**Kick-off: robotic arc-welding cell for heavy frames**

Makers of trailers, cranes and farm machines still weld large frames by hand and turn them by crane. We will build a robotic welding cell that holds such a frame, turns it over and welds it. We build to order, about 20 a year, each for one customer. This job covers one station. Customers often add a second on the other side later, and the same robot must serve both.

**Work**
- 2,000 kg with its fixture, centre of mass up to 150 mm off the turning axis.
- Frames up to 3.6 m long, turning inside a 1.4 m circle. Shorter fixtures down to 2.4 m between supports.
- Seams over at least 3 m of the length.
- Half a turn within 12 s. Robot from one station to the other within 8 s.

**Welding**
- 500 A, 1.2 mm wire from a drum on the floor.
- 6 kg at an ISO 9409-1-63-4-M6 tool flange.
- The wire stays within 0.5 mm of the joint, though frames vary by millimetres.

**Site**
- Indoors, with spatter and grinding dust. Concrete floor, 400 V three-phase.
- Everything stays below 4.5 m, under the hall crane. That crane lifts 2 t.
- Customers' own clamps must fit: 28 mm holes on a 100 mm grid.
- Emergency stops to ISO 10218-2. Fencing, controller and power source are separate.

**Cost**
Aim for a build cost under €150,000 without controller and power source. Nobody pays for costly tooling at this volume.

**Means**
Our shop saws, mills, turns, cuts and folds plate, welds and paints. Outside we have foundries, forges, gear cutters, moulders, printers, spinners, extruders, tube benders and heat treaters.

## Design

**Three metres of seam, two stations, one robot**

A fixed arm above the work is the simplest answer. With links of 630 and 750 mm, a 300 mm shoulder offset and the torch upright, it covers about 1.45 m each way, or 2.9 m of seam. That is too short, and it never reaches a second station. A floor track gives the length, but it lies in the spatter and needs floor and covers along all of it.

I hang a six-axis arm from a boom that slews on a column. The boom radius is 1,600 mm and the column stands 1,790 mm behind the work axis. A second station can mirror the first on the far side.

Axis 2 then lies 2,498 mm above the floor. At the fixture's top the wrist hangs 932 mm lower, so the stretched links reach √(1,380² − 932²) = 1,018 mm. With the offset and the cranked torch that is 1,446 mm, or 3,046 mm from the column. On the work axis this ends 2,465 mm past the column, which is 3.8 m along a 4.08 m beam. At 250 mm beyond the axis it still gets 3.6 m along.

**Holding and turning two tonnes**

The work hangs between a headstock and a tailstock, on an axis 1,200 mm high. The deck covers top out at 398 mm, which leaves a swing radius of 802 mm.

The fixture is a 200 mm square tube with a 12 mm wall, carrying the customers' hole grid. A 14 kN weldment at mid-span plus the fixture's weight gives about 17 kNm. Through a row of holes the section modulus is about 360 cm³, so the stress is about 47 MPa, a fifth of S235's yield. Each turn reverses it, so fatigue at holes and welds must be worked out before release. The sag from the weldment is about 2 mm, taking the ends as hinged.

The headstock clamps the beam. At the tail, bushes run in closed slots, because 4 m of steel grows about 5 mm over 100 K. The price is that the tailstock moves only 15 mm inward with the long beam fitted. For shorter fixtures it travels 2,050 mm on profile rails, driven by rack and pinion. The motor's 160 Nm on a 40 mm pitch radius gives 4,000 N, far above rolling friction.

An offset of 150 mm needs 2,000 × 9.81 × 0.15 = 2,940 Nm. I rate the work axis at 4,000 Nm. One drive's gearhead allows 1,000 × 128/17 = 7,530 Nm, which leaves room for preload and acceleration.

**Play is multiplied at the torch**

The slewing ring's teeth sit at 186 mm radius and the torch at up to 3,046 mm. A tenth of a millimetre of tooth play therefore becomes 1.6 mm at the wire. One pinion cannot hold 0.5 mm. Two pinions, held by the controller against opposite flanks, take out the play of mesh and gearheads. The work axis is driven the same way.

All four drives use the same 3 kW motor, 120:1 gearhead and 17-tooth pinion. The cost aim asks for that, and it means one spare for the customer. A seam camera beside the torch follows the frame's own variation.

**Column and boom from folded plate**

Large castings would need patterns that 20 cells a year cannot repay. Column and boom are cut, folded and welded from S235, with shells of 10 and 8 mm. The ring's seats are milled after welding, since weld heat pulls them out of flat.

I estimate the overturning moment at 9 kNm: 240 kg of arm at 1.9 m and 750 kg of boom at 0.6 m. Over the 3.2 m column that bends the top by about 0.1 mrad, or 0.3 mm at the torch. The worst of twelve M16 screws on a 434 mm circle sees 4 × 9,000/(12 × 0.434) = 6.9 kN, well below its preload of about 80 kN at grade 8.8.

**An arm that stays light at the far end**

Base and shoulder are ductile iron, because they carry the most and move the least. Upper arm, elbow and forearm are A356 aluminium. All are sand-cast, which suits hollow shapes in small numbers. That asks for draft, 3 mm of machining stock and openings that carry the cores.

| Axis | Worst steady load, estimated | Rated |
|---|---|---|
| 2 | 460 Nm, arm level | 1,000 Nm |
| 3 | 130 Nm, forearm level | 370 Nm |
| 4 and 5 | 25 Nm, 6 kg at 0.3 m plus wrist and cranked forearm | 80 and 40 Nm |
| 6 | 6 Nm, 6 kg at 0.1 m | 20 Nm |

Axis 1 and the slew turn about upright lines, so they see only inertia and friction. Cycloidal reducers with their own main bearings carry axes 1 to 3.

Two wrist motors at the forearm's tip would add 3.4 kg × 9.81 × 0.75 m = 25 Nm to axis 3 and thicken the wrist. I put all three wrist motors in the elbow and drive axes 5 and 6 through concentric shafts. Their bevel gears have play, so the 50:1 strain-wave reducer of axis 6 comes last and divides it by 50.

**Wire, hose and leads through turning joints**

Loose hoses would wind round the column, so power, signals and welding hose rise inside it. They pass the slewing ring and the 64 mm bore of axis 1. The torch hose runs through the 36 mm bore of the wrist.

The wire has its own low-friction conduit with bends of 215 mm radius or more. About 390° of bends at a friction of 0.2 multiplies the drum's drag by e^(0.2 × 6.8) = 3.9, so the feeder rides on the shoulder and pulls there. Two sprung brushes on a copper ring carry the return current past the headstock's bearing.

**Keeping spatter out**

Six telescopic steel covers shield the bed under the work. Behind the carriage the rails stay open, for up to 2.4 m. A rear cover against dust isn't in the model yet and must be added. A steel guard surrounds the headstock's ring and pinions. Lip seals, O-rings and plugs close the arm's gear rooms.

**Building and servicing it on site**

The bed is levelled on loose feet, which are then the templates for the anchor holes. Next come rails, carriage, stocks and beam. The column is anchored, the ring is screwed under the boom and then to the column, and the arm goes up last as one unit.

Key holes in the root plate and column flange reach both rows of ring screws. A covered window in the column lets the boom's screws be retightened with the boom in place. The axis 1 motor comes off without draining grease, because a separate carrier holds the pinion's bearing and seal.

**Check against the brief**

- 2,000 kg at 150 mm offset: met, 2,940 of 4,000 Nm.
- 3.6 m frames: met, 3.85 m between the brackets that hold the beam. 1.4 m circle: met, 1.6 m clear.
- Fixtures down to 2.4 m: met, 2.1 m between the plates. Each length needs its own beam.
- 3 m of seam: met on the fixture, about 3.5 m even 250 mm beyond the axis. The beam's last 0.3 m needs the torch leaned. Access round tall frames is to be tested.
- Half turn in 12 s: met, 9 s at 19.9°/s, to which starting and stopping add under 2 s. The 1,060 Nm left beside the offset load turn about 4,100 kg m², rotors included.
- Station to station in 8 s: met, 4.5 s at 40°/s, to which the ramps add about 2 s at 3,300 Nm, even if all 990 kg sat at the torch's radius.
- 6 kg at the flange: met by the loads above, with the link masses still to be weighed.
- 500 A: met by the ratings, 500 A for torch and couplings and 2 × 300 A for the brushes. Wire from a floor drum: its drag is to be tested.
- Wire within 0.5 mm: not shown. The reducers' lost motion has to be added up at the wire, then tested on a frame.
- Below 4.5 m: met, 3.99 m over the lifting lugs and 4.37 m if the arm is stretched straight up beside the boom.
- 2 t crane: met. The column's plates add up to about 1.15 t, and the other lifts are estimated at under 1 t. The whole cell is estimated at 6.1 t.
- Clamp grid, tool flange and 400 V: met, with 28 mm holes 100 mm apart, four M6 on a 63 mm circle and 400 V motors.
- Emergency stops: one on each stock, in a two-channel loop. Assessment to ISO 10218-2 is still to be done.
- €150,000: not costed; the parts list has still to be priced. It decided the folded plate, the sand castings and the shared drive.

Weak spots still open: small voids are likely in the first arm-base and upper-arm castings, so those get sectioned, and their feeding changed where voids show. The axis 6 reducer's dimensions must be confirmed with its maker before ordering. The long wrist shaft's whirling speed is an estimate, 10,600 rpm against 5,700 rpm in use, which a run-up must confirm.

design.py (build123d, millimetres) builds the pieces and their assembly, and ends with product, the parts list, where each made piece names the folder of its shop programs. Its other words: bodies: what moves as one, the first standing still; joins: how the copies of a body hold; joints: a tree, each at 0 in the pose drawn; stops: copies that meet at the end of a range; loops: pins that close a linkage; couples: gears, screws, belts and cables; followers: pushed along until they touch; cables: drawn only; order: each copy with the way it comes from, and how far; show: about six seconds of the product at work; carries: the load of its use; yearly: how many are made in a year; spec: the ratings, loads, sizes and flows of such a product; drives: what moves each axis; tools: tool points with their payload. Part 1 of 7:

FILE: design.py
"""Arc-welding cell: a six-axis arm hung from a slewing boom, over a headstock, a travelling tailstock and their fixture beam."""

import math
from bisect import bisect
from functools import cache
from itertools import accumulate

from build123d import *


def sin(angle):
    return math.sin(math.radians(angle))


def cos(angle):
    return math.cos(math.radians(angle))


def tan(angle):
    return math.tan(math.radians(angle))


def ring_of(d, count, start=0, centre=(0, 0)):
    """Points evenly spaced on a circle of diameter d."""
    return [(centre[0] + d / 2 * cos(start + 360 * k / count), centre[1] + d / 2 * sin(start + 360 * k / count)) for k in range(count)]


def grid_of(us, vs):
    return [(u, v) for u in us for v in vs]


def both(size, middle=0):
    return (middle - size, middle + size)


def octagon(flats):
    return ring_of(flats / cos(22.5), 8, 22.5)


# Threads and fits
PITCH = {3: 0.5, 4: 0.7, 5: 0.8, 6: 1, 8: 1.25, 10: 1.5, 12: 1.75, 16: 2, 20: 2.5, 24: 3}
CLEAR = {3: 3.4, 4: 4.5, 5: 5.5, 6: 6.6, 8: 9, 10: 11, 12: 13.5, 16: 17.5, 20: 22, 24: 26}
PRESS = 0.03  # interference of a keyed or pinned gear
BOND = 0.03  # play of a gear that is driven by a flat and set with retaining compound
KEY_CORNER, HUB_LENGTH = 0.5, 14
BEARING_FIT, CUP_FIT = 0.01, 0.035  # interference of a ball bearing's and of a needle bearing's seat
TIGHT = 0.05  # interference of steel in aluminium
PLAY = 0.06  # comes off a pilot or a running shaft
SLIP = 0.02  # comes off a keyed shaft
DOWEL_WAY = 1  # a dowel that only clocks a piece sits in a slot, with this much room to either side
LEAD_IN = 0.5
EDGE_BREAK = 0.4  # cut edges that a hand meets are broken before painting
DRAFT = 1.5
STOCK = 3  # machining stock on a casting
CLAMP_HOLE = 9  # holds a plate or casting down on the mill
GAUGE_HOLE, ZERO_MARK = 7, (2.5, 1.5)  # an axis is at zero where a gauge pin passes both its holes, or where its two marks line up
LUBE_PLUG = (6, 5)  # each gear room has one to fill it and one to vent or drain it
GREASE_THREAD, GREASE_PITCH, GREASE_DEPTH, GREASE_BORE = 8, 1, 12, 3  # nipples, fittings and brushes: M8 x 1
LUBE_BRUSH, BRUSH_GAP = (30, 60), 0.5  # spreads grease on a ring's teeth; its bristles reach into them, and are drawn short of their tips

SLEW, AXIS_1, AXIS_2, AXIS_3, AXIS_4, AXIS_5 = 260, -25, -5, -106, 15, 72

# Bed
BED_X0, BED_X1, BED_Z0 = 1490, 5510, 90
BED_HALF, CHANNEL_H, CHANNEL_W, CHANNEL_T = 525, 200, 80, 12
RAIL_PAD_Y, RAIL_PAD_T, RAIL_SHOULDER = (455, 505), 20, 5  # the rails' seats and shoulders are milled after welding
RAIL_PAD_LENGTH = 2000  # two lengths under each rail, each within the stroke of the gantry
CHANNEL_TOP, BED_INNER = BED_Z0 + CHANNEL_H, BED_HALF - CHANNEL_W
BED_TOP = CHANNEL_TOP + RAIL_PAD_T
END_T, END_TOP = 20, 350
STOP_PLATE_HALF, STOP_PLATE_Z, STOP_PLATE_T = 205, (290, 420), 10
STOP_PLATE_SCREWS = grid_of(both(160), [320])
END_COVER_SCREWS = grid_of(both(400), [334])
FOOT_XS, FOOT_Y, FOOT_SIZE = range(2000, 5001, 1000), 525, (140, 170, 25)
FOOT_STUD, FOOT_STUD_LENGTH, FOOT_ANCHORS, FOOT_ANCHOR_H = (0, 40), 125, grid_of(both(42), [-52]), 110
CROSS_W, CROSS_H, CROSS_WALL, CROSS_Z = 80, 120, 6, 100
RAIL_Y, RAIL_W, RAIL_H, RAIL_X = BED_HALF - FOOT_STUD[1], 34, 29, (1500, 5500)  # size 35 profile rail
RAIL_SCREW_XS = range(1540, 5500, 80)
BLOCK_H, BLOCK_XS, BLOCK_SCREWS = 48, (4380, 5085), grid_of(both(31), both(41))
CARRIAGE_X, CARRIAGE_HALF, CARRIAGE_T = (4320, 5160), 535, 19
CARRIAGE_Z, CARRIAGE_HOLES = BED_TOP + BLOCK_H, grid_of([4715], both(500))
TRAVEL = (-2050, 60)  # the inward stroke serves shorter fixtures: with the long beam fitted, the carriage moves only within the slots of its fork
TRAVEL_MOTOR, TRAVEL_PILOT, TRAVEL_MOTOR_SCREWS = (4870, -130), 100, ring_of(190, 4, 45)
TRAVEL_MODULE, TRAVEL_TEETH, TRAVEL_PINION_W, TRAVEL_BORE = 4, 20, 36, (30, 8)
RACK_X, RACK_SIDE, RACK_Z = (2750, 5030), 40, 260
RACK_PITCH_Y = TRAVEL_MOTOR[1] + TRAVEL_MODULE * TRAVEL_TEETH / 2
RACK_Y = RACK_PITCH_Y - TRAVEL_MODULE + RACK_SIDE / 2
RACK_SCREWS = grid_of(range(2810, 5000, 360), [RACK_Y + 5])
CARRIER_X, CARRIER_W = (1960, 5040), 60
DOG_X, DOG_T = 4600, 20
TRAY_XS, TRAY_LENGTH, TRAY_Y, TRAY_W = (1960, 3720), 1758, 290, 280
CHAIN_D, CHAIN_R, CHAIN_Z, CHAIN_XS, CHAIN_LOOP_X = 44, 100, 250, (3550, 4460), 3400  # the energy chain lies on its side in the tray: its fixed and its moving end
CHAIN_YS = both(CHAIN_R, TRAY_Y)[::-1]
CHAIN_POST, CHAIN_BRACKET, CHAIN_SCREW_Z, CHAIN_SCREW_X = (60, 8, 90), 50, 68, 18
CARRIAGE_CABLE_HOLE, CARRIAGE_CABLE_D = (4545, CHAIN_YS[1]), 90
COVER_LENGTH, COVER_T, COVER_WALL_T = 658, 3, 6
COVER_PITCH, COVER_COUNT = 432, 6
COVER_STARTS = [CARRIAGE_X[0] - COVER_WALL_T - COVER_LENGTH - k * COVER_PITCH for k in range(COVER_COUNT)]
COVER_TOP, COVER_RISE, COVER_STEP, COVER_HEM, COVER_FOOT = 398, 9, 5, CHANNEL_TOP + 4, BED_TOP + 7
WIPER_W, WIPER_T, CATCH_X, CATCH_H = 20, COVER_RISE - COVER_T, (193, 213), 5
SHOE_T, SHOE_Y, SHOE_Z, SHOE_PLAY, SHOE_SCREWS = 15, (430, 500), (324, 349), 0.3, grid_of((440, 457), [336])
COVER_LUG_Y, COVER_LUG_HOLE = 385, 30

# Stocks: X runs out of the front plate along the work axis
AXIS_Z, HEAD_X, TAIL_X = 1200, -100, 4325
STOCK_BOTTOM = CARRIAGE_Z + CARRIAGE_T - AXIS_Z
STOCK_HALF, STOCK_DEPTH, STOCK_TOP, STOCK_WALL, STOCK_BEND = 350, 440, 310, 8, 12
FRONT_T, FRONT_PEAK, FLOOR_T = 29, (215, 415), 20
STOCK_BOLTS, REACH_HOLE = grid_of((-130, -330), both(270)), 30  # a plugged hole in the roof lets a key down to each
DOOR_HALF, DOOR_Z, DOOR_RISE, DOOR_T = 305, (-795, -62), 20, 2
DOOR_HINGE_ZS, DOOR_SCREW = (-180, -660), (-282, -215)
DOOR_NOTCH = (-95, 125, -460)
SIDE_COVER, SIDE_COVER_SIZE = (-225, 85), (226, 106)
SIDE_COVER_SCREWS = grid_of((-100, 0, 100), both(40))
STATION, STATION_SCREWS = (-220, -130), grid_of(both(30), both(122))
CLIP_ZS = (-400, -555, -710)
ROOF_EYES = grid_of([-75], both(285))
RING_MODULE, PINION_TEETH, HEAD_TEETH, SLEW_TEETH = 6, 17, 128, 62
HEAD_RING_H, TAIL_RING_H, RING_STEP, RING_COUNTERBORE = 90, 56, 10, (26, 17)
STOCK_RING_BORE, STOCK_RING_RACE, STOCK_RING_D = 560, 660, 780
STOCK_RING_CIRCLES = (606, 706)
STOCK_RING_INNER, STOCK_RING_OUTER = (ring_of(d, 12, 15) for d in STOCK_RING_CIRCLES)
RING_DOWEL, INNER_DOWELS, OUTER_DOWELS = 10, *(ring_of(d, 2) for d in STOCK_RING_CIRCLES)  # they locate each ring on its stock, and faceplate and adapter on the ring
STOCK_PORT_BEARINGS = (30, -30)  # each raceway is greased from inside its stock, by the door; from straight down
STOCK_PORTS = [(STOCK_RING_CIRCLES[0] / 2 * sin(a), -STOCK_RING_CIRCLES[0] / 2 * cos(a)) for a in STOCK_PORT_BEARINGS]
# Two pinions drive the work, and are held against opposite flanks like those of the slew, so that neither the mesh nor the gearheads have play
HEAD_PINION_R, WORK_BEARINGS = RING_MODULE * (HEAD_TEETH + PINION_TEETH) / 2, (15, -15)
HEAD_PINIONS = [(HEAD_PINION_R * sin(a), -HEAD_PINION_R * cos(a)) for a in WORK_BEARINGS]
HEAD_BRUSH = (0, -RING_MODULE * (HEAD_TEETH + 2) / 2 - LUBE_BRUSH[0] / 2 - BRUSH_GAP)
GEARHEAD_RATIO, GEARHEAD_PILOT, GEARHEAD_LENGTH, GEARHEAD_SCREWS = 120, 130, 140, ring_of(180, 6, 30)
PINION_SEAT, PINION_W, PINION_BORE, PINION_KEY = 40, 52, 50, 14
FACEPLATE_D, FACEPLATE_T, ADAPTER_D, ADAPTER_T = 1020, 39, 1000, 25
ADAPTER_BOLTS, FACEPLATE_CLAMPS = ring_of(860, 12), ring_of(520, 4, 45)
KEY_HOLE, FACEPLATE_KEY_HOLES, WORK_GAUGE = 28, STOCK_RING_INNER[::6], (0, 250)
BRUSHES, BRUSH_SCREWS = grid_of(both(190), [0]), grid_of([0], both(38))
EARTH_RING, EARTH_RING_T, EARTH_RING_SCREWS = (300, 440), 6, ring_of(324, 6)
GUARD = [(184, 445), (445, 184), (445, -357), (275, -570), (-275, -570), (-445, -357), (-445, 184), (-184, 445)]
GUARD_X, GUARD_T, GUARD_RELIEF, GUARD_SEAM = 81, 3, 2.5, 1  # its two halves come off sideways, with the faceplate on
GUARD_POST, GUARD_TAP, GUARD_POSTS, GUARD_EDGE_POST = 16, (8, 22), [(235, 362), (200, -535)], (415, 60)  # each half is screwed on from behind, by three posts
GUARD_SCREWS, GUARD_EDGE_SCREWS = ([(side * y, z) for side in (-1, 1) for y, z in posts] for posts in (GUARD_POSTS, [GUARD_EDGE_POST]))
GUARD_BACK_SCREWS = grid_of(both(150), [385]) + grid_of(both(300), [-300])
RISER_Z, BASE_PLATE_T, PAD_H = 40 - AXIS_Z, 25, 15
BASE_PLATE_X, BASE_PLATE_HALF = (-470, 110), 490
HEAD_ANCHORS = grid_of((-410, 50), both(430))
JUNCTION, JUNCTION_SCREWS = (-105, -625), grid_of(both(65), both(122))


# Fixture: 28 mm holes on the 100 mm grid of modular welding tables
GRID, GRID_HOLE = 100, 28
BEAM, BEAM_WALL, BEAM_Z, BEAM_X0, BEAM_LENGTH = 200, 12, 990, 104, 4080
ANGLE_LEGS, ANGLE_T, ANGLE_LENGTH, ANGLE_DROP = (150, 100), 12, 900, 260
ANGLE_HOLE_X, ANGLE_BOLT_Y, ANGLE_BOLT_ZS = 100, 58, (-150, 150, 350)
ANGLE_BOLT_HOLE = 22  # lets the angles close on the rolled tube, whatever its size; the sleeves in the tube are dressed flush with it
OUTRIGGER_XS, OUTRIGGER_LENGTH = (2204, 3404), 350
TABLE_HALF, TABLE_DEPTH = 250, 180
STOP_ANGLE_X, STOP_ANGLE_LEGS, STOP_ANGLE_LENGTH = 1354, (100, 180), 420
CLAMPS = [(3954, -50, 90), (3654, -50, 90), (3354, 50, 0)]
FORK_PLAY, FORK_SLOT, FORK_BUSH = 0.4, (36, 114), (25, 36, 13)  # the tail's bolts run in closed slots, which hold the beam captive and let it grow with heat

# Column
COLUMN = (1450, 1790)
COLUMN_FOOT, COLUMN_FOOT_T, COLUMN_ANCHORS = 1340, 40, ring_of(1300, 8, 22.5)
COLUMN_FLATS, COLUMN_T, COLUMN_TOP = (830, 560), 10, 3270
COLUMN_FLANGE, FLANGE_T, FLANGE_BORE, RING_SEAT = 660, 40, 300, 3  # both seats of the slewing ring are milled after welding
GUSSET = (200, 420, 20)
COLUMN_HOLES = ((COLUMN_TOP - 173, 90), (COLUMN_TOP - 273, 16))  # height and diameter
COLUMN_SOCKET_Z, RELEASE_Z, CLEANER_Z, CLEANER_CABLE_D = 640, 1300, 1320, 22
SERVICE_WINDOW, SERVICE_LAP = (140, 220), 24  # under the flange's key hole: the boom is slewed to bring each of its screws over a torque wrench
SERVICE_SCREWS = grid_of(both((SERVICE_WINDOW[0] + SERVICE_LAP) / 2), (-30, -SERVICE_WINDOW[1] + 10))
SOCKET_PLATE, SOCKET_PLATE_SCREWS = (240, 320), grid_of(both(102), both(142))
COLUMN_SOCKETS = grid_of([0], (-90, 0, 90))
SOCKET_SCREWS, SOCKET_WINDOW = grid_of(both(65), both(17.5)), (112, 35)  # size 24 B heavy-duty connector
WELD_SCREWS, WELD_PORT = grid_of(both(32), both(20)), 42  # bulkhead coupling of the welding hose
SOCKET_FLANGE = 6
WIRE_D, WIRE_BEND, WIRE_INLET_Z, WIRE_INLET_THREAD = 10, 215, 1700, 16  # the welding wire has a conduit of its own from the column to the feeder: its diameter and tightest radius

# Boom: X runs from the column to the arm, Z up from the column's flange
BOOM_RADIUS, BOOM_HALF, BOOM_T, BOOM_BEND = 1600, 310, 8, 12
BOOM_BOTTOM, BOOM_EAVE, BOOM_KINK = 130, 522, 570
BOOM_CHAMFER = (55, 105)
BOOM_TAPER, BOOM_FALL = 5, 12
BOOM_CORNER, BOOM_TIP = 1690, 1795
SLEW_RING_H, SLEW_RING_RACE, SLEW_RING_D = 96, 480, 580
SLEW_RING_CIRCLE = 536
SLEW_RING_INNER, SLEW_RING_OUTER = ring_of(434, 12, 5), ring_of(SLEW_RING_CIRCLE, 12, 15)
ROOT_KEY_HOLES, FLANGE_KEY_HOLE, FLANGE_CLAMPS, SLEW_GAUGE_R = ring_of(434, 12, 15), ring_of(SLEW_RING_CIRCLE, 1, 90), ring_of(516, 4, 45), 296
# Two pinions drive the slew. The controller holds them against opposite flanks with a fifth of their rated torque, so that the mesh has no play
SLEW_PINION_X, SLEW_BEARINGS = RING_MODULE * (SLEW_TEETH - PINION_TEETH) / 2, (60, -60)
SLEW_CABLE_HOLE, SLEW_CABLE_D, ROOT_PLATE_CLAMPS = (-50, 0), 110, grid_of((-120, 400), both(120))
SLEW_LANES = ((20, (0, 28)), (16, (-28, 0)), (24, (0, -28)), (11, (30, 22)), (7, (38, 6)), (11, (30, -22)), (7, (38, -6)), (5, (0, 0)), (WIRE_D, (-32, 26)))  # each cable's diameter and place
GRIP_SQUEEZE = 0.03
HATCH_END, HATCH_HALF, HATCH_LAP = 400, 224, 20
HATCH_SCREWS = grid_of((-90, 150, 390), both(HATCH_HALF + HATCH_LAP / 2)) + grid_of([-HATCH_HALF - HATCH_LAP / 2], both(90))
BOOM_NIPPLES = {1: [(0, 250)], -1: [(0, 250), (240, 250)]}  # by side: two feed the slewing ring's raceway and one the brush on its teeth
SLEW_PORT_BEARINGS, SLEW_RING_BORE = (90, -90), RING_MODULE * (SLEW_TEETH - 1.6)
SLEW_BRUSH = (SLEW_RING_BORE / 2 - LUBE_BRUSH[0] / 2 - BRUSH_GAP, 0)
ROOT_PORTS = [ring_of(SLEW_RING_CIRCLE, 1, bearing)[0] for bearing in SLEW_PORT_BEARINGS] + [SLEW_BRUSH]
DIAPHRAGM_XS = (520, 1130)
LUG_X, LUG_Y = 640, 80
SIGN_X, SIGN_SIZE, SIGN_SCREWS = 1270, (400, 120), grid_of(both(140), [-40])
ARM_PAD, ARM_PAD_T, ARM_PAD_CORNER, DOWEL = 390, 22, 30, 8
ARM_BOLTS, ARM_DOWELS = grid_of(both(161), both(161)), [(181, 138), (-181, -138)]

# Arm base: Z runs down from the pad
BASE_FLATS, BASE_CORNER, BASE_H, BASE_WALL, BASE_FLANGE, BASE_DRAFT = 366, 65, 445, 10, 28, 1
BOX_CENTRE, BOX_SIZE, BOX_PILLARS = (0, 165), (230, 250, 150), grid_of(both(85), [-10])
BOX_SLOT, BOX_EYE = (-25, 140, 28), (45, 64)  # the keyhole that vents the box: middle, length and width; middle and diameter
BASE_SOCKET_Z, BASE_PLATE_SCREWS, BASE_SOCKETS = 180, grid_of(both(72), both(112)), grid_of([0], (-70, 0, 70))
BOARD_SIZE, BOARD_T, BOARD_CORNER = (96, 56), 1.6, 2
BOARD_SCREWS, BOARD_HOLE, BOARD_LIFT = grid_of(both(43), both(23)), 3.2, 8
BASE_BOARD = (0, 70)
PILLAR_STUD, PILLAR_TAP = (6, 8, 4.6, 2), (6, 14)

# Servo motors: square, length, pilot, screw circle, screw, shaft, shaft length, key width
LARGE_MOTOR, MIDDLE_MOTOR, SMALL_MOTOR = (130, 235, 110, 145, 8, 24, 50, 8), (80, 165, 70, 90, 5, 19, 44, 6), (60, 130, 50, 70, 4, 14, 30, 5)

# Axis 1, from the base's lower face
A1_RATIO, A1_MODULE, A1_TEETH = 32, 2, (28, 92)
A1_SPIGOT, A1_FLANGE, A1_OUTPUT, A1_FACE, A1_BORE = 262, 310, 244, 50, 64
A1_CASE_SCREWS, A1_OUTPUT_SCREWS = ring_of(287, 12, 15), ring_of(220, 8, 22.5)
A1_LANES = ((11, (-17, -13)), (7, (-25, -3)), (11, (-21, 8)), (7, (14, 21)), (8, (18, 12)), (6, (25, 6)), (18, (18, -7)), (18, (-1, -19)), (24, (-3, 16)), (WIRE_D, (2, -3)))  # each cable's diameter and place in the bore
A1_MOTOR_X, A1_MOTOR_Z = -A1_MODULE * sum(A1_TEETH) / 2, 215
A1_TUBE, A1_TUBE_END, A1_LEDGE, A1_SEAL = 72, 76, 60, (68.4, 2, 72)  # the cable tube closes the gear room with an O-ring: its bore, cord and height
A1_SEAL_LEAD = (2, 20)  # the cone that eases that O-ring into its seat: length and angle
A1_BEARING, A1_BEARING_Z, A1_PLUGS = (45, 75, 16), 97, [(-30, -80), (35, -78)]
# A carrier in the pedestal holds the pinion's bearing and its shaft seal, so the motor comes off dry
PINION_SEAL, PINION_SEAL_Z, CARRIER_O_RING = (42, 62, 7), 116, (71.4, 2, 126)  # the O-ring's bore, cord and height
SEAL_CARRIER_BORE, SEAL_CARRIER_FLANGE, SEAL_CARRIER_Z, SEAL_CARRIER_SCREWS = 56, (104, 4), 207, ring_of(94, 4, 45)
A1_SET_SCREW_Z, KEY_WAY_D, DRAIN_D = 202, 7, 4  # a hole in the pedestal's back leads to the set screw; the drain shows a leak before it reaches the motor
TURNTABLE_D, TURNTABLE_H, TURNTABLE_GAP = 380, 84, 3

# Axis 2, in the shoulder: Y runs to the arm's left
A2_AT, A2_MOTOR_AT = (300, 435), (44, 275)
A2_RATIO, A2_TEETH = 81, (40, 64)
A2_SPIGOT, A2_FLANGE, A2_OUTPUT, A2_SEAT, A2_FACE = 200, 244, 180, 90, 138
A2_CASE_SCREWS, A2_OUTPUT_SCREWS = ring_of(223, 12, 15), ring_of(110, 12)
BARREL_D, LEG_RIGHT, LEG_LEFT, LEG_WALL, A2_MOTOR_Y, SHOULDER_COVER_Y = 272, 42, 98, 10, -46, 103
A2_BELT_SPAN = math.dist(A2_AT, A2_MOTOR_AT)
A2_BELT_SLOPE = math.degrees(math.atan2(A2_AT[1] - A2_MOTOR_AT[1], A2_AT[0] - A2_MOTOR_AT[0]))
SHOULDER_COVER_W, SHOULDER_COVER_T = 166, 6
SHOULDER_COVER_SCREWS = grid_of((0, A2_BELT_SPAN / 2, A2_BELT_SPAN), both(72))
SHOULDER_PORTS, PORT_D = [(10, 135), (85, 135)], 44
FEEDER_SCREWS = grid_of((170, 330), both(40))
ROD_AT, ROD_D, ROD_LENGTH, ROD_SCREWS = (100, 135), 20, 1040, grid_of(both(30), [34])
BELT_PITCH, BELT_T, A2_BELT_W, A3_BELT_W = 5, 2, 25, 15  # HTD 5M
# The motors of axes 2 and 3 sit on slotted plates, by which their belts are tensioned: diameter, thickness, clamp screw, its places
A2_SLIDE, A3_SLIDE, SLIDE_WAY = (190, 10, 8, tuple(grid_of(both(25), both(76)))), (126, 6, 5, tuple(grid_of(both(18), both(49)))), 3

# Upper arm: X runs to the elbow, Z to the arm's right
UPPER_ARM, UPPER_RADII, UPPER_WAIST_R = 630, (140, 118), 1400
UPPER_Z, UPPER_PARTING, UPPER_WALL, UPPER_LEAN = (160, 275), 174, 8, 8
UPPER_BEVEL_X, UPPER_BEVEL = 105, 18
CAP_D, CAP_SINK, CAP_SCREWS, CAP_OPENING = 181, 3, ring_of(166, 4, 45), 150
A3_RATIO, A3_TEETH, A3_MOTOR_X = 121, (28, 32), 340
A3_SPIGOT, A3_FLANGE, A3_OUTPUT, A3_SEAT, A3_FACE = 160, 192, 130, 158, 118
A3_CASE_SCREWS, A3_OUTPUT_SCREWS = ring_of(177, 10, 18), ring_of(100, 6)
A3_BELT_Z, A2_BELT_Y = 183, -27
BELT_WINDOW_X, BELT_WINDOW, BELT_COVER, BELT_COVER_SCREWS = 460, (76, 88), (100, 116, 3), grid_of(both(30), both(51))
CONDUIT_CLIP, CONDUIT_CLIP_BORE = (230, 52), 19  # the hanging conduit drops from a clip on the arm's inner face

# Elbow and forearm: X runs to the wrist; rows are x, y0, y1, z0, z1, fullness, widest line
ELBOW_SEAM, ELBOW_NOSE, ELBOW_WALL = -80, 214, 7
ELBOW_ROWS = [(ELBOW_SEAM - STOCK, -116, 116, -116, 116, 4.5, 0), (-30, -118, 118, -118, 118, 4.5, 0), (100, -118, 118, -118, 118, 4.5, 0), (138, -114, 114, -114, 114, 4, 0), (180, -99, 99, -99, 99, 2.8, 0), (ELBOW_NOSE + STOCK, -86, 86, -86, 86, 2, 0)]
ELBOW_CAP_END, ELBOW_CAP_WALL = -156, 4
ELBOW_CAP_ROWS = [(ELBOW_CAP_END, -108, 108, -108, 108, 4.5, 0), (-120, -112, 112, -112, 112, 4.5, 0), (ELBOW_SEAM, -116, 116, -116, 116, 4.5, 0)]
CAP_PILLARS, CAP_GLANDS = grid_of(both(50), both(84)), grid_of([62], both(44))
MOTOR_PLATE_X, MOTOR_PLATE_SCREWS = (25, 37), grid_of(both(62), both(64))
PLATE_DOWEL, MOTOR_PLATE_DOWELS = 5, [(62, 84), (-62, -84)]
SPUR_ROOM, SPUR_ROOM_RIB, ELBOW_PLUG_X = (106, 206, 30), (18, 25), 66  # the motor plate closes the spur gears' grease room
WRIST_MODULE, A4_TEETH, A6_TEETH = 1.5, (40, 48), (44, 44)
WRIST_MOTOR_Z = WRIST_MODULE * sum(A4_TEETH) / 2
A4_GEAR_X, A6_GEAR_X, SPUR_W, SPUR_HUB, ELBOW_BOARD_Y = 102, 81, 12, (28, 8), 62
A4_GEAR_BORE = (45, 6)  # with its key
WAVE_RATIO, A6_RATIO = 100, 50
A4_SEAT, A4_PILOT, A4_BODY, A4_FLANGE, A4_FACE = 140, 88, 110, 142, 202
A4_CASE_SCREWS, A4_OUTPUT_SCREWS = ring_of(100, 8, 22.5), ring_of(133, 8, 22.5)
FOREARM, FOREARM_ROOT, FOREARM_MOUTH, FOREARM_WALL, TIP_R, TIP_FACE = 750, 216, 122, 6, 58, -50
FOREARM_ROWS = [(FOREARM_ROOT - STOCK, -82, 82, -82, 82, 2, 0), (300, -91, 64, -78, 78, 2.7, 0), (450, -112, 19, -71, 71, 3.6, 0), (600, -136, -28, -64, 64, 4.5, 0), (680, -148, -49, -60, 60, 5, 0), (FOREARM + TIP_R, -152, -50, -TIP_R, TIP_R, 5, 0)]
TIP_COVER_OFF, TIP_COVER_T, TIP_COVER_W, TIP_COVER_SPAN = 28, 5, 102, (-4, 62)
TIP_COVER_SCREWS = grid_of((-4, 62), both(45)) + [(-49, 0), (107, 0)]

# Wrist drive: the front shafts lean out of axis 4 and meet axis 5 at the apex
INCLINE, APEX_Y = 10, -125
INCLINE_LENGTH = -APEX_Y / sin(INCLINE)
CROSSING_X = FOREARM - INCLINE_LENGTH * cos(INCLINE)
TRANSFER_TEETH, TRANSFER_W = (34, 38), 10
TRANSFER_AT = [teeth / 2 / tan(INCLINE / 2) for teeth in TRANSFER_TEETH]
TIP_TEETH, HEAD_BEVEL_TEETH = (26, 16), (28, 45)
HEAD_CONE = math.degrees(math.atan2(*HEAD_BEVEL_TEETH))
SHAFT_D, TUBE_D, TUBE_BORE, NEEDLE = 10, 17, 13, (14, 10)
FRONT_BORE, STEADY, STEADY_DEPTH, STEADY_WAY = 12, (13, 10), 135, 13.5  # two bushes in the front tube lift the long shaft's first whirling speed to 10,600 rpm; it runs at 5,700
SMALL_BEARING, BEARING_SHOULDER = (17, 26, 5), 24
CARRIER_HUB_X, SHAFT_FLAT, TUBE_FLAT = 104, 1, 0.5
THRUST_D, THRUST_T, THRUST_PLAY, THRUST_SLEEVE = 16, 1, 0.05, 13
THRUST = THRUST_T + THRUST_PLAY
COUPLING_D, COUPLING_HUB, COUPLING_LENGTH = 30, 11, 35  # jaw coupling, size 14
CARTRIDGE_D, CARTRIDGE_SPAN, NOSE_AT, NOSE_SCREWS = 32, (45, 494), 64, grid_of((71, 85), [0])
CARTRIDGE_TUBE, CARTRIDGE_SHOULDER = 35, 471
BULKHEAD_ZS, BULKHEAD_T, BULKHEAD_HOLE, BULKHEAD_SQUEEZE = (122, 449), 8, 45, 1.5  # two bulkheads keep the grease with the gears at each end of the forearm
FOREARM_PLUG, TIP_COVER_PLUGS, HEAD_PLUG = (262, -8), grid_of([25], both(28)), (0, -20)
BRIDGE_X, BRIDGE_GAP, BRIDGE_SCREWS = (268, 290), 44, grid_of((-20, -33), both(28))
A5_SEAT, A5_PILOT, A5_BODY, A5_FLANGE, A5_FACE, A5_INPUT = -84, 50, 70, 90, -48, 24
A5_CASE_SCREWS, A5_OUTPUT_SCREWS = ring_of(61, 6, 30), ring_of(82, 6, 30)
HEAD_R, HEAD_END, HEAD_ROOM, HEAD_THROAT, HEAD_SEAL, HEAD_SEAL_AT = 46.5, 45, 72, 44, (40, 52, 7), -39
QUILL_D, QUILL_SEAT, QUILL_COLLAR = 46, 21, (50, 3)  # its seat lets the bevel pinion pass; the collar stops the quill, and centres the head on its reducer
# The reducer of axis 6 is of the large-bore series, Harmonic Drive FBS-25: 93 across, 53 long, 41 bore. As the last stage it divides the play of the gears before it
A6_LENGTH, A6_FACE, A6_INPUT, A6_INPUT_BORE, CROWN_SEAT = 30, 82, 46, 41, (29, 38)
A6_CASE_SCREWS, A6_OUTPUT_SCREWS = ring_of(84, 6), ring_of(56, 8, 22.5)
HOLLOW_BORE, TOOL_FACE = 36, 100
TOOL_FLANGE, TOOL_PILOT, TOOL_SCREWS, TOOL_DOWEL = 80, 40, ring_of(63, 4, 45), ring_of(63, 1)  # ISO 9409-1-63-4-M6
TORCH_D, TORCH_BODY, TORCH_NECK, TORCH_BEND, TORCH_NOZZLE = 50, 120, 135, 22, 130
CAMERA_Z, CAMERA_TURN, CAMERA_SCREWS = 85, 50, grid_of([58], both(12))  # turned out of the neck's bend, the camera sees the seam ahead of the nozzle


# ---------------------------------------------------------------- Features

LOW = (Align.CENTER, Align.CENTER, Align.MIN)
HIGH = (Align.CENTER, Align.CENTER, Align.MAX)
CUT = Mode.SUBTRACT
ALONG_X, ALONG_Y = Rot(0, 90, 0), Rot(-90, 0, 0)
FLIP = Rot(180, 0, 0)


def seats(way, level, points=((0, 0),), frame=Location()):
    """Places on a face that looks along way ("+X" to "-Z") at that level; points give the other two coordinates."""
    k = "XYZ".index(way[1])
    normal = [(-1 if way[0] == "-" else 1) * (i == k) for i in range(3)]
    return [frame * Location(Plane((*p[:k], level, *p[k:]), (0, 1, 0) if k == 0 else (1, 0, 0), normal)) for p in points]


def about(centre, points):
    return [(centre[0] + u, centre[1] + v) for u, v in points]


def lifted(places, height):
    return [place * Pos(0, 0, height) for place in places]


def drill(places, d, depth, above=0):
    with Locations(*lifted(places, above)):
        Cylinder(d / 2, depth + above, align=HIGH, mode=CUT)


def pre_drill(places, core, floor):
    with Locations(*places):
        add(spun([(0, 0), (core, 0), (core, -floor), (0, -floor - core / 2 / tan(59))]), mode=CUT)


def tap(places, thread, depth, above=0):
    """Blind threads; the tap drill goes on for two pitches and ends in its point."""
    drill(places, thread, depth, above)
    pre_drill(places, thread - PITCH[thread], depth + 2 * PITCH[thread])


def ream(places, d, depth):
    """Blind dowel holes; the reamer stops short of the drill's point."""
    drill(places, d, depth)
    pre_drill(places, d - 0.3, depth + 0.5)


def grease_port(places, wall):
    """A thread for a nipple, fitting or brush; its tap drill goes right through the wall."""
    drill(places, GREASE_THREAD, min(GREASE_DEPTH, wall))
    drill(places, GREASE_THREAD - GREASE_PITCH, wall)


def zero_marks(places):
    drill(places, ZERO_MARK[0], 0.5, 3)
    pre_drill(places, *ZERO_MARK)


def countersink(places, thread, depth):
    drill(places, CLEAR[thread], depth)
    with Locations(*places):
        Cone(0, 1.12 * thread, 1.12 * thread, align=HIGH, mode=CUT)


def block(xs, ys, zs, mode=Mode.ADD):
    with Locations((sum(xs) / 2, sum(ys) / 2, sum(zs) / 2)):
        Box(abs(xs[1] - xs[0]), abs(ys[1] - ys[0]), abs(zs[1] - zs[0]), mode=mode)


def boss(places, d, height, mode=Mode.ADD):
    with Locations(*places):
        Cylinder(d / 2, height, align=LOW, mode=mode)


def window(places, width, height, radius, depth, above=0):
    for place in lifted(places, above):
        with BuildSketch(Plane(place)) as opening:
            RectangleRounded(width, height, radius)
        extrude(opening.sketch, amount=-depth - above, mode=CUT)


def outline(points, radius=0):
    """A sketch of a polygon, with its corners rounded to one radius or to a radius each."""
    with BuildSketch() as sketch:
        with BuildLine():
            Polyline(*points, close=True)
        make_face()
        for point, r in zip(points, radius if isinstance(radius, (list, tuple)) else [radius] * len(points)):
            if r:
                fillet(sketch.vertices().sort_by_distance((*point, 0))[0], r)
    return sketch.sketch


def slab(axis, span, points, radius=0, mode=Mode.ADD):
    """A polygon in the other two coordinates, extruded along the axis over span."""
    plane = {"X": Plane.YZ.offset(span[0]), "Y": Plane.XZ.offset(-span[0]), "Z": Plane.XY.offset(span[0])}[axis]
    extrude(plane * outline(points, radius), amount=span[1] - span[0], dir=[k == axis for k in "XYZ"], mode=mode)


def box_of(us, vs):
    return [(us[0], vs[0]), (us[1], vs[0]), (us[1], vs[1]), (us[0], vs[1])]


def clipped(flats, corner):
    """A square with its corners cut off."""
    a, b = flats / 2, flats / 2 - corner
    return [(a, b), (b, a), (-b, a), (-a, b), (-a, -b), (-b, -a), (b, -a), (a, -b)]


def mirrored(half):
    return half + [(u, -v) for u, v in half[::-1]]


def spun(profile, radius=0):
    """A solid about Z from its profile of (diameter, z)."""
    with BuildPart() as part:
        revolve(Plane.XZ * outline([(d / 2, z) for d, z in profile], radius), Axis.Z)
    return part.part


def stepped(outside, bore=()):
    """The profile of a turned piece from its steps (diameter, from, to), each list running up Z."""
    inner = [(d, z) for d, *span in bore for z in span] or [(0, outside[0][1]), (0, outside[-1][2])]
    return [(d, z) for d, *span in outside for z in span] + inner[::-1]


def broken(profile, size=LEAD_IN):
    """The profile with a lead-in on each square outer corner."""
    points, out = [Vector(d / 2, z) for d, z in profile], []
    for a, b, c in zip(points[-1:] + points[:-1], points, points[1:] + points[:1]):
        if b.X and (b - a).cross(c - b).Z > 0 and abs((b - a).dot(c - b)) < 1e-6 and min((b - a).length, (c - b).length) > 2.4 * size:
            out += [b + (a - b).normalized() * size, b + (c - b).normalized() * size]
        else:
            out.append(b)
    return [(2 * p.X, p.Y) for p in out]


def eased(profile, corner):
    """The profile with 1 mm left standing in the inner corner (diameter, z) of a shoulder, where a quench would start a crack."""
    k = profile.index(corner)
    toward = lambda d, z: (corner[0] + 2 * (d > corner[0]), corner[1] + (z > corner[1]) - (z < corner[1]))
    return [*profile[:k], toward(*profile[k - 1]), toward(*profile[k + 1]), *profile[k + 1 :]]


def turned(profile):
    """Revolves a profile of (diameter, z) into the piece that is being built."""
    revolve(Plane.XZ * outline([(d / 2, z) for d, z in profile]), Axis.Z)


def keyway(bore, width, span):
    slab("Z", span, box_of((0, key_top(bore, width) + 0.2), both(width / 2)), KEY_CORNER, CUT)


def keyway_span(motor, mouth, depth):
    return sorted((mouth, mouth + depth - math.copysign(motor[7] / 2 + 1, depth)))


def motor_seat(motor, mouth, depth, hub_d, thread, screw_z=None):
    """Key slot and set screw of a blind bore for a motor's shaft; depth is negative if the bore runs down Z. The slot runs out into a cross hole."""
    span = keyway_span(motor, mouth, depth)
    keyway(motor[5], motor[7], span)
    drill(seats("+X", hub_d / 2, [(0, span[depth > 0])]), motor[7] + 1.5, hub_d / 2)
    drill(seats("+X", hub_d / 2, [(0, screw_z or mouth + depth / 3)]), thread, hub_d / 2)


def key_top(shaft, width):
    return shaft / 2 + round(width / 4 + 1)


def box_tube(width, height, wall):
    with BuildSketch() as section:
        RectangleRounded(width, height, 1.5 * wall)
        RectangleRounded(width - 2 * wall, height - 2 * wall, wall / 2, mode=CUT)
    return section.sketch


def angle_of(width, height, wall):
    return [(0, 0), (width, 0), (width, wall), (wall, wall), (wall, height), (0, height)]


def channel(half, depth, thickness, radius):
    """The section of a bent U, with its back on v = 0 and its legs toward -v."""
    inner = half - thickness
    points = [(-half, -depth), (-inner, -depth), (-inner, -thickness), (inner, -thickness), (inner, -depth), (half, -depth), (half, 0), (-half, 0)]
    return points, [0, 0, radius, radius, 0, 0, radius + thickness, radius + thickness]


def folded(flats, thickness, radius):
    """A bent plate from the outlines of its inner faces. Each flat bends from the first one with which it shares an edge; other edges that meet stay open for a weld."""
    flats = [[Vector(p) for p in flat] for flat in flats]
    middles = [sum(flat, Vector()) / len(flat) for flat in flats]
    heart = sum(middles, Vector()) / len(flats)
    normals = [(flat[1] - flat[0]).cross(flat[2] - flat[1]).normalized() for flat in flats]
    normals = [n if n.dot(middle - heart) > 0 else -n for n, middle in zip(normals, middles)]
    trimmed, bends = list(flats), {}
    for j in range(1, len(flats)):
        for i in range(j):
            shared = [p for p in flats[i] if any((p - q).length < 1e-6 for q in flats[j])]
            if len(shared) == 2:
                along, angle = (shared[1] - shared[0]).normalized(), normals[i].get_angle(normals[j])
                setback, lines = 0.5 if j in bends else radius * tan(angle / 2), []
                for k in (i, j):
                    inward = normals[k].cross(along)
                    inward = inward if inward.dot(middles[k] - shared[0]) > 0 else -inward
                    lines.append((shared[0] + inward * setback, inward))
                    trimmed[k] = trim(trimmed[k], *lines[-1])
                bends.setdefault(j, (i, along, angle, lines))
    solids = [Solid.extrude(Face(Wire.make_polygon(flat)), n * thickness) for flat, n in zip(trimmed, normals)]
    for j, (i, along, angle, lines) in bends.items():
        spans = [sorted((p - origin).dot(along) for p in trimmed[k] if abs((p - origin).dot(inward)) < 1e-6) for k, (origin, inward) in zip((i, j), lines)]
        a, b = (lines[0][0] + along * s for s in (max(s[0] for s in spans), min(s[-1] for s in spans)))
        edge = Face(Wire.make_polygon([a, b, b + normals[i] * thickness, a + normals[i] * thickness]))
        solids.append(Solid.revolve(edge, angle, Axis(a - normals[i] * radius, normals[i].cross(normals[j]))))
    return solids[0].fuse(*solids[1:]).clean()


def trim(points, origin, inward):
    out = []
    for a, b in zip(points, points[1:] + points[:1]):
        p, q = (a - origin).dot(inward), (b - origin).dot(inward)
        out += [a] * (p >= 0) + ([a + (b - a) * (p / (p - q))] if p * q < 0 else [])
    return out


def tapered(sketch, height, draft=DRAFT):
    """The sketch drawn up Z with draft."""
    prism = Solid.extrude(sketch.faces()[0], (0, 0, height))
    return prism.draft([f for f in prism.faces() if abs(f.normal_at().Z) < 0.5], Plane.XY, draft)


def drafted(sketch, up, down, radius=0, draft=(DRAFT, DRAFT)):
    """A cast body that draws both ways from z = 0, with its far edges rounded."""
    with BuildPart() as part:
        add(tapered(sketch, up, draft[0]))
        add(tapered(sketch, down, draft[1]).mirror(Plane.XY))
        if radius:
            ends = part.faces().sort_by(Axis.Z)
            fillet(ends[0].edges() + ends[-1].edges(), radius)
    return part.part


def stadium(span, width):
    with BuildSketch() as sketch:
        with Locations((sum(span) / 2, 0)):
            SlotCenterToCenter(span[1] - span[0], width)
    return sketch.sketch


def dowel_slot(place, pilot, d):
    """The outline of a clocking dowel's slot; it points at the pilot or dowel that locates the piece."""
    return Plane(place.position, pilot.position - place.position, Plane(place).z_dir) * stadium(both(DOWEL_WAY), d + SLIP)


def half_tooth(module, teeth, radius, backlash):
    """Half the angle that a 20 degree involute tooth spans at that radius."""
    base = module * teeth / 2 * cos(20)
    involute = lambda a: math.tan(a) - a
    return math.degrees((math.pi / 2 - backlash / module) / teeth + involute(math.radians(20)) - involute(math.acos(min(base / radius, 1))))


def gear_outline(module, teeth, backlash, tip=1, root=1.25, turn=0):
    """An involute wheel with a tooth on X and rounded roots."""
    outer, inner = module * (teeth / 2 + tip), module * (teeth / 2 - root)
    fillet_r = 0.75 * inner * math.radians(180 / teeth - half_tooth(module, teeth, inner + 0.33 * module, backlash))
    start = max(inner + fillet_r, module * teeth / 2 * cos(20))
    flank = [(r, half_tooth(module, teeth, r, backlash)) for r in (start, 0.6 * start + 0.4 * outer, outer)]
    foot, sweep = flank[0][1] + math.degrees(0.1 * (start - inner - fillet_r) / inner), math.degrees(fillet_r / inner)
    rounding = [(inner + fillet_r, foot), (inner + 0.29 * fillet_r, foot + 0.29 * sweep), (inner, foot + sweep)]
    edges = []
    for k in range(teeth):
        at = lambda r, a: (r * cos(turn + 360 * k / teeth + a), r * sin(turn + 360 * k / teeth + a))
        for side in (-1, 1):
            edges += [Edge.make_three_point_arc(*(at(r, side * a) for r, a in arc)) for arc in (flank, rounding)]
            if start > inner + fillet_r:
                edges.append(Edge.make_line(at(inner + fillet_r, side * foot), at(start, side * flank[0][1])))
        edges.append(Edge.make_three_point_arc(at(outer, -flank[2][1]), at(outer, 0), at(outer, flank[2][1])))
        edges.append(Edge.make_three_point_arc(at(inner, foot + sweep), at(inner, 180 / teeth), at(inner, 360 / teeth - foot - sweep)))
    return Face(Wire(edges))


def hob(module, teeth, span):
    """Cuts the tooth gaps into a turned blank."""
    gaps = Face(Wire.make_circle(module * (teeth / 2 + 2))) - gear_outline(module, teeth, backlash_of(module), tip=1.1)
    extrude(gaps.moved(Pos(0, 0, span[0])), amount=span[1] - span[0], dir=(0, 0, 1), mode=CUT)


def backlash_of(module):
    return 0.05 * module


def tip_of(module, teeth):
    return module * (teeth + 2)


def threads(places, thread, depth):
    """The tapped holes of a bought unit."""
    return [{"male": False, "d": thread, "pitch": PITCH[thread], "from": list(p.position), "to": list((p * Pos(0, 0, -depth)).position)} for p in places]


# ---------------------------------------------------------------- Lofted bodies


def section(x, y0, y1, z0, z1, n, mid, slope, side):
    """The outline across X at x: y0 to y1 wide at height mid, z0 to z1 high. n: 2 an ellipse, 3 full, 6 nearly square; (above, below) if they differ. Both halves lean in from mid by slope, the draft."""
    y, half, edges = (y0 + y1) / 2, (y1 - y0) / 2, []
    for high, power in zip((z1 - mid, z0 - mid), n if isinstance(n, tuple) else (n, n)):
        if abs(high) < 1e-6:
            edges.append(Edge.make_line((x, y1, mid), (x, y0, mid)))
            continue
        lean = min(slope * abs(high), 0.6 * half)
        turns = [k * math.pi / 400 for k in range(401)]
        rise = [abs(math.sin(t)) ** (2 / power) if 0 < k < 400 else 0 for k, t in enumerate(turns)]
        fine = [Vector(x, y + (half - lean * r) * math.copysign(abs(math.cos(t)) ** (2 / power), math.cos(t)), mid + high * r) for t, r in zip(turns, rise)]
        run = [0, *accumulate((b - a).length for a, b in zip(fine, fine[1:]))]
        spots = [(bisect(run, s := run[-1] * k / 12) - 1, s) for k in range(1, 12)]
        points = [fine[0], *(fine[i] + (fine[i + 1] - fine[i]) * ((s - run[i]) / (run[i + 1] - run[i])) for i, s in spots), fine[-1]]
        ways = [Vector(0, -lean, way * high).normalized() * (run[-1] / 12) for way in (1, -1)]
        edges.append(Edge.make_spline(points, ways, parameters=list(range(13)), scale=False))
    return Wire([edges[side < 0], Edge.make_line((x, y0, mid), (x, y1, mid))] if side else edges)


def rounded(s, depth, how):
    """Rows that close the end s over depth: a "dome", a barrel about "y" or "z" (which narrows at its tip, for draft), or "flat" with an edge of that radius."""
    x, y0, y1, z0, z1, n, mid = s
    y, out = (y0 + y1) / 2, []
    for f in (0.12, 0.2, 0.3, 0.4, 0.5, 0.6, 0.7, 0.8, 0.87, 0.93, 0.97, 0.99, 1):
        fy, fz = {"dome": (f, f), "y": (1, f), "z": (f, 1 - (1 - f) ** 4 * 1.3), "flat": (1, 1)}[how]
        edge = abs(depth) * (1 - f) * (how == "flat")
        out.append((x + depth * (1 - math.sqrt(1 - f * f)), y + (y0 - y) * fy + edge, y + (y1 - y) * fy - edge, mid + (z0 - mid) * fz + edge, mid + (z1 - mid) * fz - edge, n, mid))
    return out


def even(rows):
    """Rows at even steps, on curves that pass through the given ones and never overshoot them: a loft through uneven sections bulges."""
    flat = [(*r[:5], *(r[5] if isinstance(r[5], tuple) else (r[5], r[5])), r[6]) for r in rows]
    steps = [math.hypot(b[0] - a[0], max(abs(v - u) for u, v in zip(a[1:5], b[1:5]))) for a, b in zip(flat, flat[1:])]
    rates = [[(v - u) / h for u, v in zip(a, b)] for a, b, h in zip(flat, flat[1:], steps)]
    slopes = [rates[0], *([2 * p * q / (p + q) if p * q > 0 else 0 for p, q in zip(a, b)] for a, b in zip(rates, rates[1:])), rates[-1]]
    out, count = [], min(max(round(sum(steps) / 15), 20), 40)
    for i in range(count):
        s, k = i * sum(steps) / (count - 1), 0
        while k < len(steps) - 1 and s > steps[k]:
            s, k = s - steps[k], k + 1
        t, h = s / steps[k], steps[k]
        r = [(1 + 2 * t) * (1 - t) ** 2 * a + t * (1 - t) ** 2 * h * p + t * t * (3 - 2 * t) * b + t * t * (t - 1) * h * q for a, b, p, q in zip(flat[k], flat[k + 1], slopes[k], slopes[k + 1])]
        out.append((*r[:5], (r[5], r[6]), r[7]))
    return out


def laid(rows, wall, start, end, past):
    rows = [(*r[:5], r[5] if len(r) > 5 else 2.5, r[6] if len(r) > 6 else (r[3] + r[4]) / 2) for r in rows]
    if wall:
        slope = lambda k, i: (rows[min(k + 1, len(rows) - 1)][i] - rows[max(k - 1, 0)][i]) / (rows[min(k + 1, len(rows) - 1)][0] - rows[max(k - 1, 0)][0])
        rows = [(r[0], *(r[i] + wall * math.hypot(1, slope(k, i)) * (1 if i % 2 else -1) for i in range(1, 5)), *r[5:]) for k, r in enumerate(rows)]
    for way, how in ((1, start), (-1, end)):
        first, rest = (rows[0], rows[1:]) if way > 0 else (rows[-1], rows[-2::-1])
        first = (first[0] + way * (wall if how else -past * bool(wall)), *first[1:])
        rows = ((rounded(first, way * max(how[0] - wall, 1), how[1]) if how else [first]) + rest)[::way]
    return even(rows)

def body(rows, wall=0.0, start=None, end=None, side=0, past=1.0, draft=1.5, at=Plane.XY):
    """A smooth solid along X through rows (x, y0, y1, z0, z1, n, mid); n and mid may be left off; mid = z0 (a flat bottom) is for solid bodies with square or dome ends only.
    start, end: (depth, "dome", "y", "z" or "flat") closes that end inside the first or last x, round or with an edge radius, and the next row lies further in than depth; None cuts it square and leaves it open.
    With wall: the room inside, which runs past an open end. side: 1 or -1 gives only what lies above or below mid; a room then reaches 1 past it, so that a half shell is the one less the other. at: where X, Y and Z lie."""
    rows = [(*r[:6], r[6] - side * bool(wall)) for r in laid(rows, wall, start, end, past)]
    near = [(rows[max(k - 1, 0)], rows[min(k + 1, len(rows) - 1)]) for k in range(len(rows))]
    steep = [min(math.hypot(1, max(abs(b[1] - a[1]), abs(b[2] - a[2])) / (b[0] - a[0])), 4) for a, b in near]
    return Solid.make_loft([at * section(*r, math.tan(math.radians(draft)) * s, side) for r, s in zip(rows, steep)])


# ---------------------------------------------------------------- Bed and carriage


@cache
def make_bed_channel():
    half, web, middle = CHANNEL_H / 2, CHANNEL_H / 2 - CHANNEL_T, (BED_X0 + BED_X1) / 2
    with BuildPart() as part:
        slab("X", both(BED_X1 - middle), [(-half, 0), (half, 0), (half, CHANNEL_W), (web, CHANNEL_W), (web, CHANNEL_T), (-web, CHANNEL_T), (-web, CHANNEL_W), (-half, CHANNEL_W)])
        drill(seats("-Y", -half, grid_of([x - middle for x in FOOT_XS], [RAIL_Y - BED_INNER])), CLEAR[24], CHANNEL_T)
    return part.part


@cache
def make_rail_pad():
    inner, outer, shoulder, middle = *RAIL_PAD_Y, RAIL_Y - RAIL_W / 2, RAIL_X[0] + RAIL_PAD_LENGTH / 2
    with BuildPart() as part:
        slab("X", both(RAIL_PAD_LENGTH / 2), [(inner, 0), (outer, 0), (outer, RAIL_PAD_T), (shoulder, RAIL_PAD_T), (shoulder, RAIL_PAD_T + RAIL_SHOULDER), (inner, RAIL_PAD_T + RAIL_SHOULDER)])
        tap(seats("+Z", RAIL_PAD_T, grid_of([x - middle for x in RAIL_SCREW_XS if x < RAIL_X[0] + RAIL_PAD_LENGTH], [RAIL_Y])), 8, 12)
    return part.part


@cache
def make_cross_member():
    with BuildPart() as part:
        extrude(Plane.XZ * box_tube(CROSS_W, CROSS_H, CROSS_WALL), amount=BED_INNER, both=True)
        drill(seats("-Z", -CROSS_H / 2), 6.5, CROSS_WALL)  # vent
    return part.part


@cache
def make_bed_end(sockets):
    with BuildPart() as part:
        slab("X", (0, END_T), box_of(both(BED_HALF), (BED_Z0, END_TOP)), 6)
        if sockets:
            socket_holes([BED_SOCKET], END_T)
        else:
            drill(seats("+X", END_T, STOP_PLATE_SCREWS), 12, END_T)
            drill(seats("+X", END_T, END_COVER_SCREWS), CLEAR[6], END_T)
    return part.part


BED_SOCKET = seats("+X", END_T, [(370, 255)])[0]


def socket_holes(places, depth):
    window(places, *SOCKET_WINDOW, 4, depth)
    drill([place * Pos(*p) for place in places for p in SOCKET_SCREWS], 4, depth)


@cache
def make_stop_plate():
    with BuildPart() as part:
        slab("X", (0, STOP_PLATE_T), box_of(both(STOP_PLATE_HALF), STOP_PLATE_Z), 6)
        drill(seats("-X", 0, STOP_PLATE_SCREWS), CLEAR[12], STOP_PLATE_T)
    return part.part


@cache
def make_foot():
    with BuildPart() as part:
        with BuildSketch():
            RectangleRounded(*FOOT_SIZE[:2], 8)
        extrude(amount=FOOT_SIZE[2])
        drill(seats("+Z", FOOT_SIZE[2], [FOOT_STUD]), 24, FOOT_SIZE[2])
        drill(seats("+Z", FOOT_SIZE[2], FOOT_ANCHORS), CLEAR[16], FOOT_SIZE[2])
    return part.part


@cache
def make_rack_carrier():
    with BuildPart() as part:
        with BuildSketch(Plane.YZ.offset(CARRIER_X[0])):
            with Locations((RACK_Y, RACK_Z - RACK_SIDE / 2)):
                Rectangle(CARRIER_W, RACK_SIDE)
        extrude(amount=CARRIER_X[1] - CARRIER_X[0])
        tap(seats("+Z", RACK_Z, RACK_SCREWS), 10, 20)
    return part.part


def rack_gaps():
    """The middles of the rack's tooth gaps; one lies opposite the pinion's axis."""
    pitch = math.pi * TRAVEL_MODULE
    return [TRAVEL_MOTOR[0] + k * pitch for k in range(math.ceil((RACK_X[0] + 20 - TRAVEL_MOTOR[0]) / pitch), math.floor((RACK_X[1] - 20 - TRAVEL_MOTOR[0]) / pitch) + 1)]


@cache
def make_rack():
    m = TRAVEL_MODULE
    half = math.pi * m / 4 + backlash_of(m) / 2
    gap = [(-half - m * tan(20), -m), (-half + 1.25 * m * tan(20), 1.25 * m), (half - 1.25 * m * tan(20), 1.25 * m), (half + m * tan(20), -m)]
    teeth = [(x + u, RACK_PITCH_Y + v) for x in rack_gaps() for u, v in gap]
    front, back = both(RACK_SIDE / 2, RACK_Y)
    with BuildPart() as part:
        slab("Z", (RACK_Z, RACK_Z + RACK_SIDE), [(RACK_X[0], front), *teeth, (RACK_X[1], front), (RACK_X[1], back), (RACK_X[0], back)])
        drill(seats("+Z", RACK_Z + RACK_SIDE, RACK_SCREWS), CLEAR[10], RACK_SIDE)
    return part.part


@cache
def make_travel_stop():
    with BuildPart() as part:
        slab("X", (0, DOG_T), box_of((0, 60), (0, 88)), 4)
    return part.part


@cache
def make_cable_tray():
    points, radii = channel(TRAY_W / 2, 40, 2, 2)
    with BuildPart() as part:
        slab("X", (0, TRAY_LENGTH), [(u, -v) for u, v in points], radii)
    return part.part


@cache
def make_chain_post():
    width, thickness, height = CHAIN_POST
    with BuildPart() as part:
        slab("Y", (0, thickness), box_of(both(width / 2), (0, height)), [0, 0, 6, 6])
        drill(seats("-Y", 0, grid_of(both(CHAIN_SCREW_X), [CHAIN_SCREW_Z])), 6, thickness)
    return part.part


@cache
def make_carriage():
    top = CARRIAGE_Z + CARRIAGE_T
    with BuildPart() as part:
        slab("Z", (CARRIAGE_Z, top), box_of(CARRIAGE_X, both(CARRIAGE_HALF)), 6)
        countersink(seats("+Z", top, [p for at in grid_of(BLOCK_XS, both(RAIL_Y)) for p in about(at, BLOCK_SCREWS)]), 10, CARRIAGE_T)
        drill(seats("+Z", top, [(TAIL_X - x, y) for x, y in STOCK_BOLTS]), 16, CARRIAGE_T)
        drill(seats("+Z", top, about(TRAVEL_MOTOR, TRAVEL_MOTOR_SCREWS)), 10, CARRIAGE_T)
        drill(seats("+Z", top, [TRAVEL_MOTOR]), TRAVEL_PILOT, CARRIAGE_T)
        drill(seats("+Z", top, [CARRIAGE_CABLE_HOLE]), CARRIAGE_CABLE_D, CARRIAGE_T)
        drill(seats("+Z", top, CARRIAGE_HOLES), 40, CARRIAGE_T)
        drill(seats("+Z", top, grid_of([CARRIAGE_X[0] + COVER_LUG_HOLE], both(COVER_LUG_Y))), 8, CARRIAGE_T)
    return part.part


TRAVEL_PINION = stepped([(tip_of(TRAVEL_MODULE, TRAVEL_TEETH), 0, TRAVEL_PINION_W)], [(TRAVEL_BORE[0], 0, TRAVEL_PINION_W)])


@cache
def make_travel_pinion():
    with BuildPart() as part:
        turned(broken(TRAVEL_PINION))
        hob(TRAVEL_MODULE, TRAVEL_TEETH, (0, TRAVEL_PINION_W))
        keyway(*TRAVEL_BORE, (0, TRAVEL_PINION_W))
    return part.part


def cover_size(k):
    """Half the width and the top of the k-th telescopic cover, counted from the carriage."""
    return CARRIAGE_HALF - k * COVER_STEP, COVER_TOP - k * COVER_RISE


@cache
def make_deck_cover(k):
    half, top = cover_size(k)
    points, radii = channel(half, top - COVER_HEM, COVER_T, COVER_T)
    with BuildPart() as part:
        slab("X", (0, COVER_LENGTH), about((0, top), points), radii)
    return part.part


def cover_wall_outline(k, raised):
    """The wall clears both rails; its raised middle meets the catch of the next larger cover."""
    half, top = cover_size(k)
    (rail_in, rail_out), over = both(RAIL_W / 2 + 2, RAIL_Y), BED_TOP + RAIL_H + 2
    right = [(rail_in, COVER_FOOT), (rail_in, over), (rail_out, over), (rail_out, COVER_FOOT), (half, COVER_FOOT), (half, top)]
    right += [(SHOE_Y[1], top), (SHOE_Y[1], top + CATCH_H)] if raised else []
    return right + [(-y, z) for y, z in right[::-1]]


COVER_SHOE_SCREWS = [(side * y, z) for side in (1, -1) for y, z in SHOE_SCREWS]


@cache
def make_cover_wall(k):
    with BuildPart() as part:
        slab("X", (0, COVER_WALL_T), cover_wall_outline(k, k > 0))
        countersink(seats("+X", COVER_WALL_T, COVER_SHOE_SCREWS), 5, COVER_WALL_T)
    return part.part


@cache
def make_cover_end():
    with BuildPart() as part:
        slab("X", (BED_X0, COVER_STARTS[-1]), cover_wall_outline(len(COVER_STARTS) - 1, False))
        drill(seats("-X", BED_X0, END_COVER_SCREWS), 6, COVER_STARTS[-1] - BED_X0)
    return part.part


@cache
def make_cover_shoe():
    """Slides on the rail's top and along its inner side, and pushes the next smaller cover."""
    (inner, outer), (low, high), side, sole = SHOE_Y, SHOE_Z, RAIL_Y - RAIL_W / 2 - SHOE_PLAY, BED_TOP + RAIL_H
    with BuildPart() as part:
        slab("X", both(SHOE_T / 2), [(inner, low), (side, low), (side, sole), (outer, sole), (outer, high), (inner, high)])
        drill(seats("+X", SHOE_T / 2, SHOE_SCREWS), 5, SHOE_T)
    return part.part


@cache
def make_cover_catch():
    with BuildPart() as part:
        slab("Z", (-CATCH_H, 0), box_of(CATCH_X, both(SHOE_Y[1])))
    return part.part


@cache
def make_cover_lug():
    with BuildPart() as part:
        slab("Z", (0, 6), box_of((0, COVER_LUG_HOLE + 18), both(20)), [0, 8, 8, 0])
        drill(seats("+Z", 6, [(COVER_LUG_HOLE, 0)]), CLEAR[8], 6)
    return part.part


# ---------------------------------------------------------------- Stocks

STOCK_DECK = STOCK_BOTTOM + FLOOR_T
STOCK_PLAN = box_of((-STOCK_DEPTH, 0), both(STOCK_HALF))
STOCK_CORNER = STOCK_BEND + STOCK_WALL


def stock_side(side, centre, points=((0, 0),), out=0):
    return seats("+Y" if side > 0 else "-Y", side * (STOCK_HALF + out), about(centre, points))


RING_NIPPLES, HEAD_BRUSH_ENDS = seats("-X", -FRONT_T, STOCK_PORTS), seats("+X", 0, [HEAD_BRUSH]) + seats("-X", -FRONT_T, [HEAD_BRUSH])
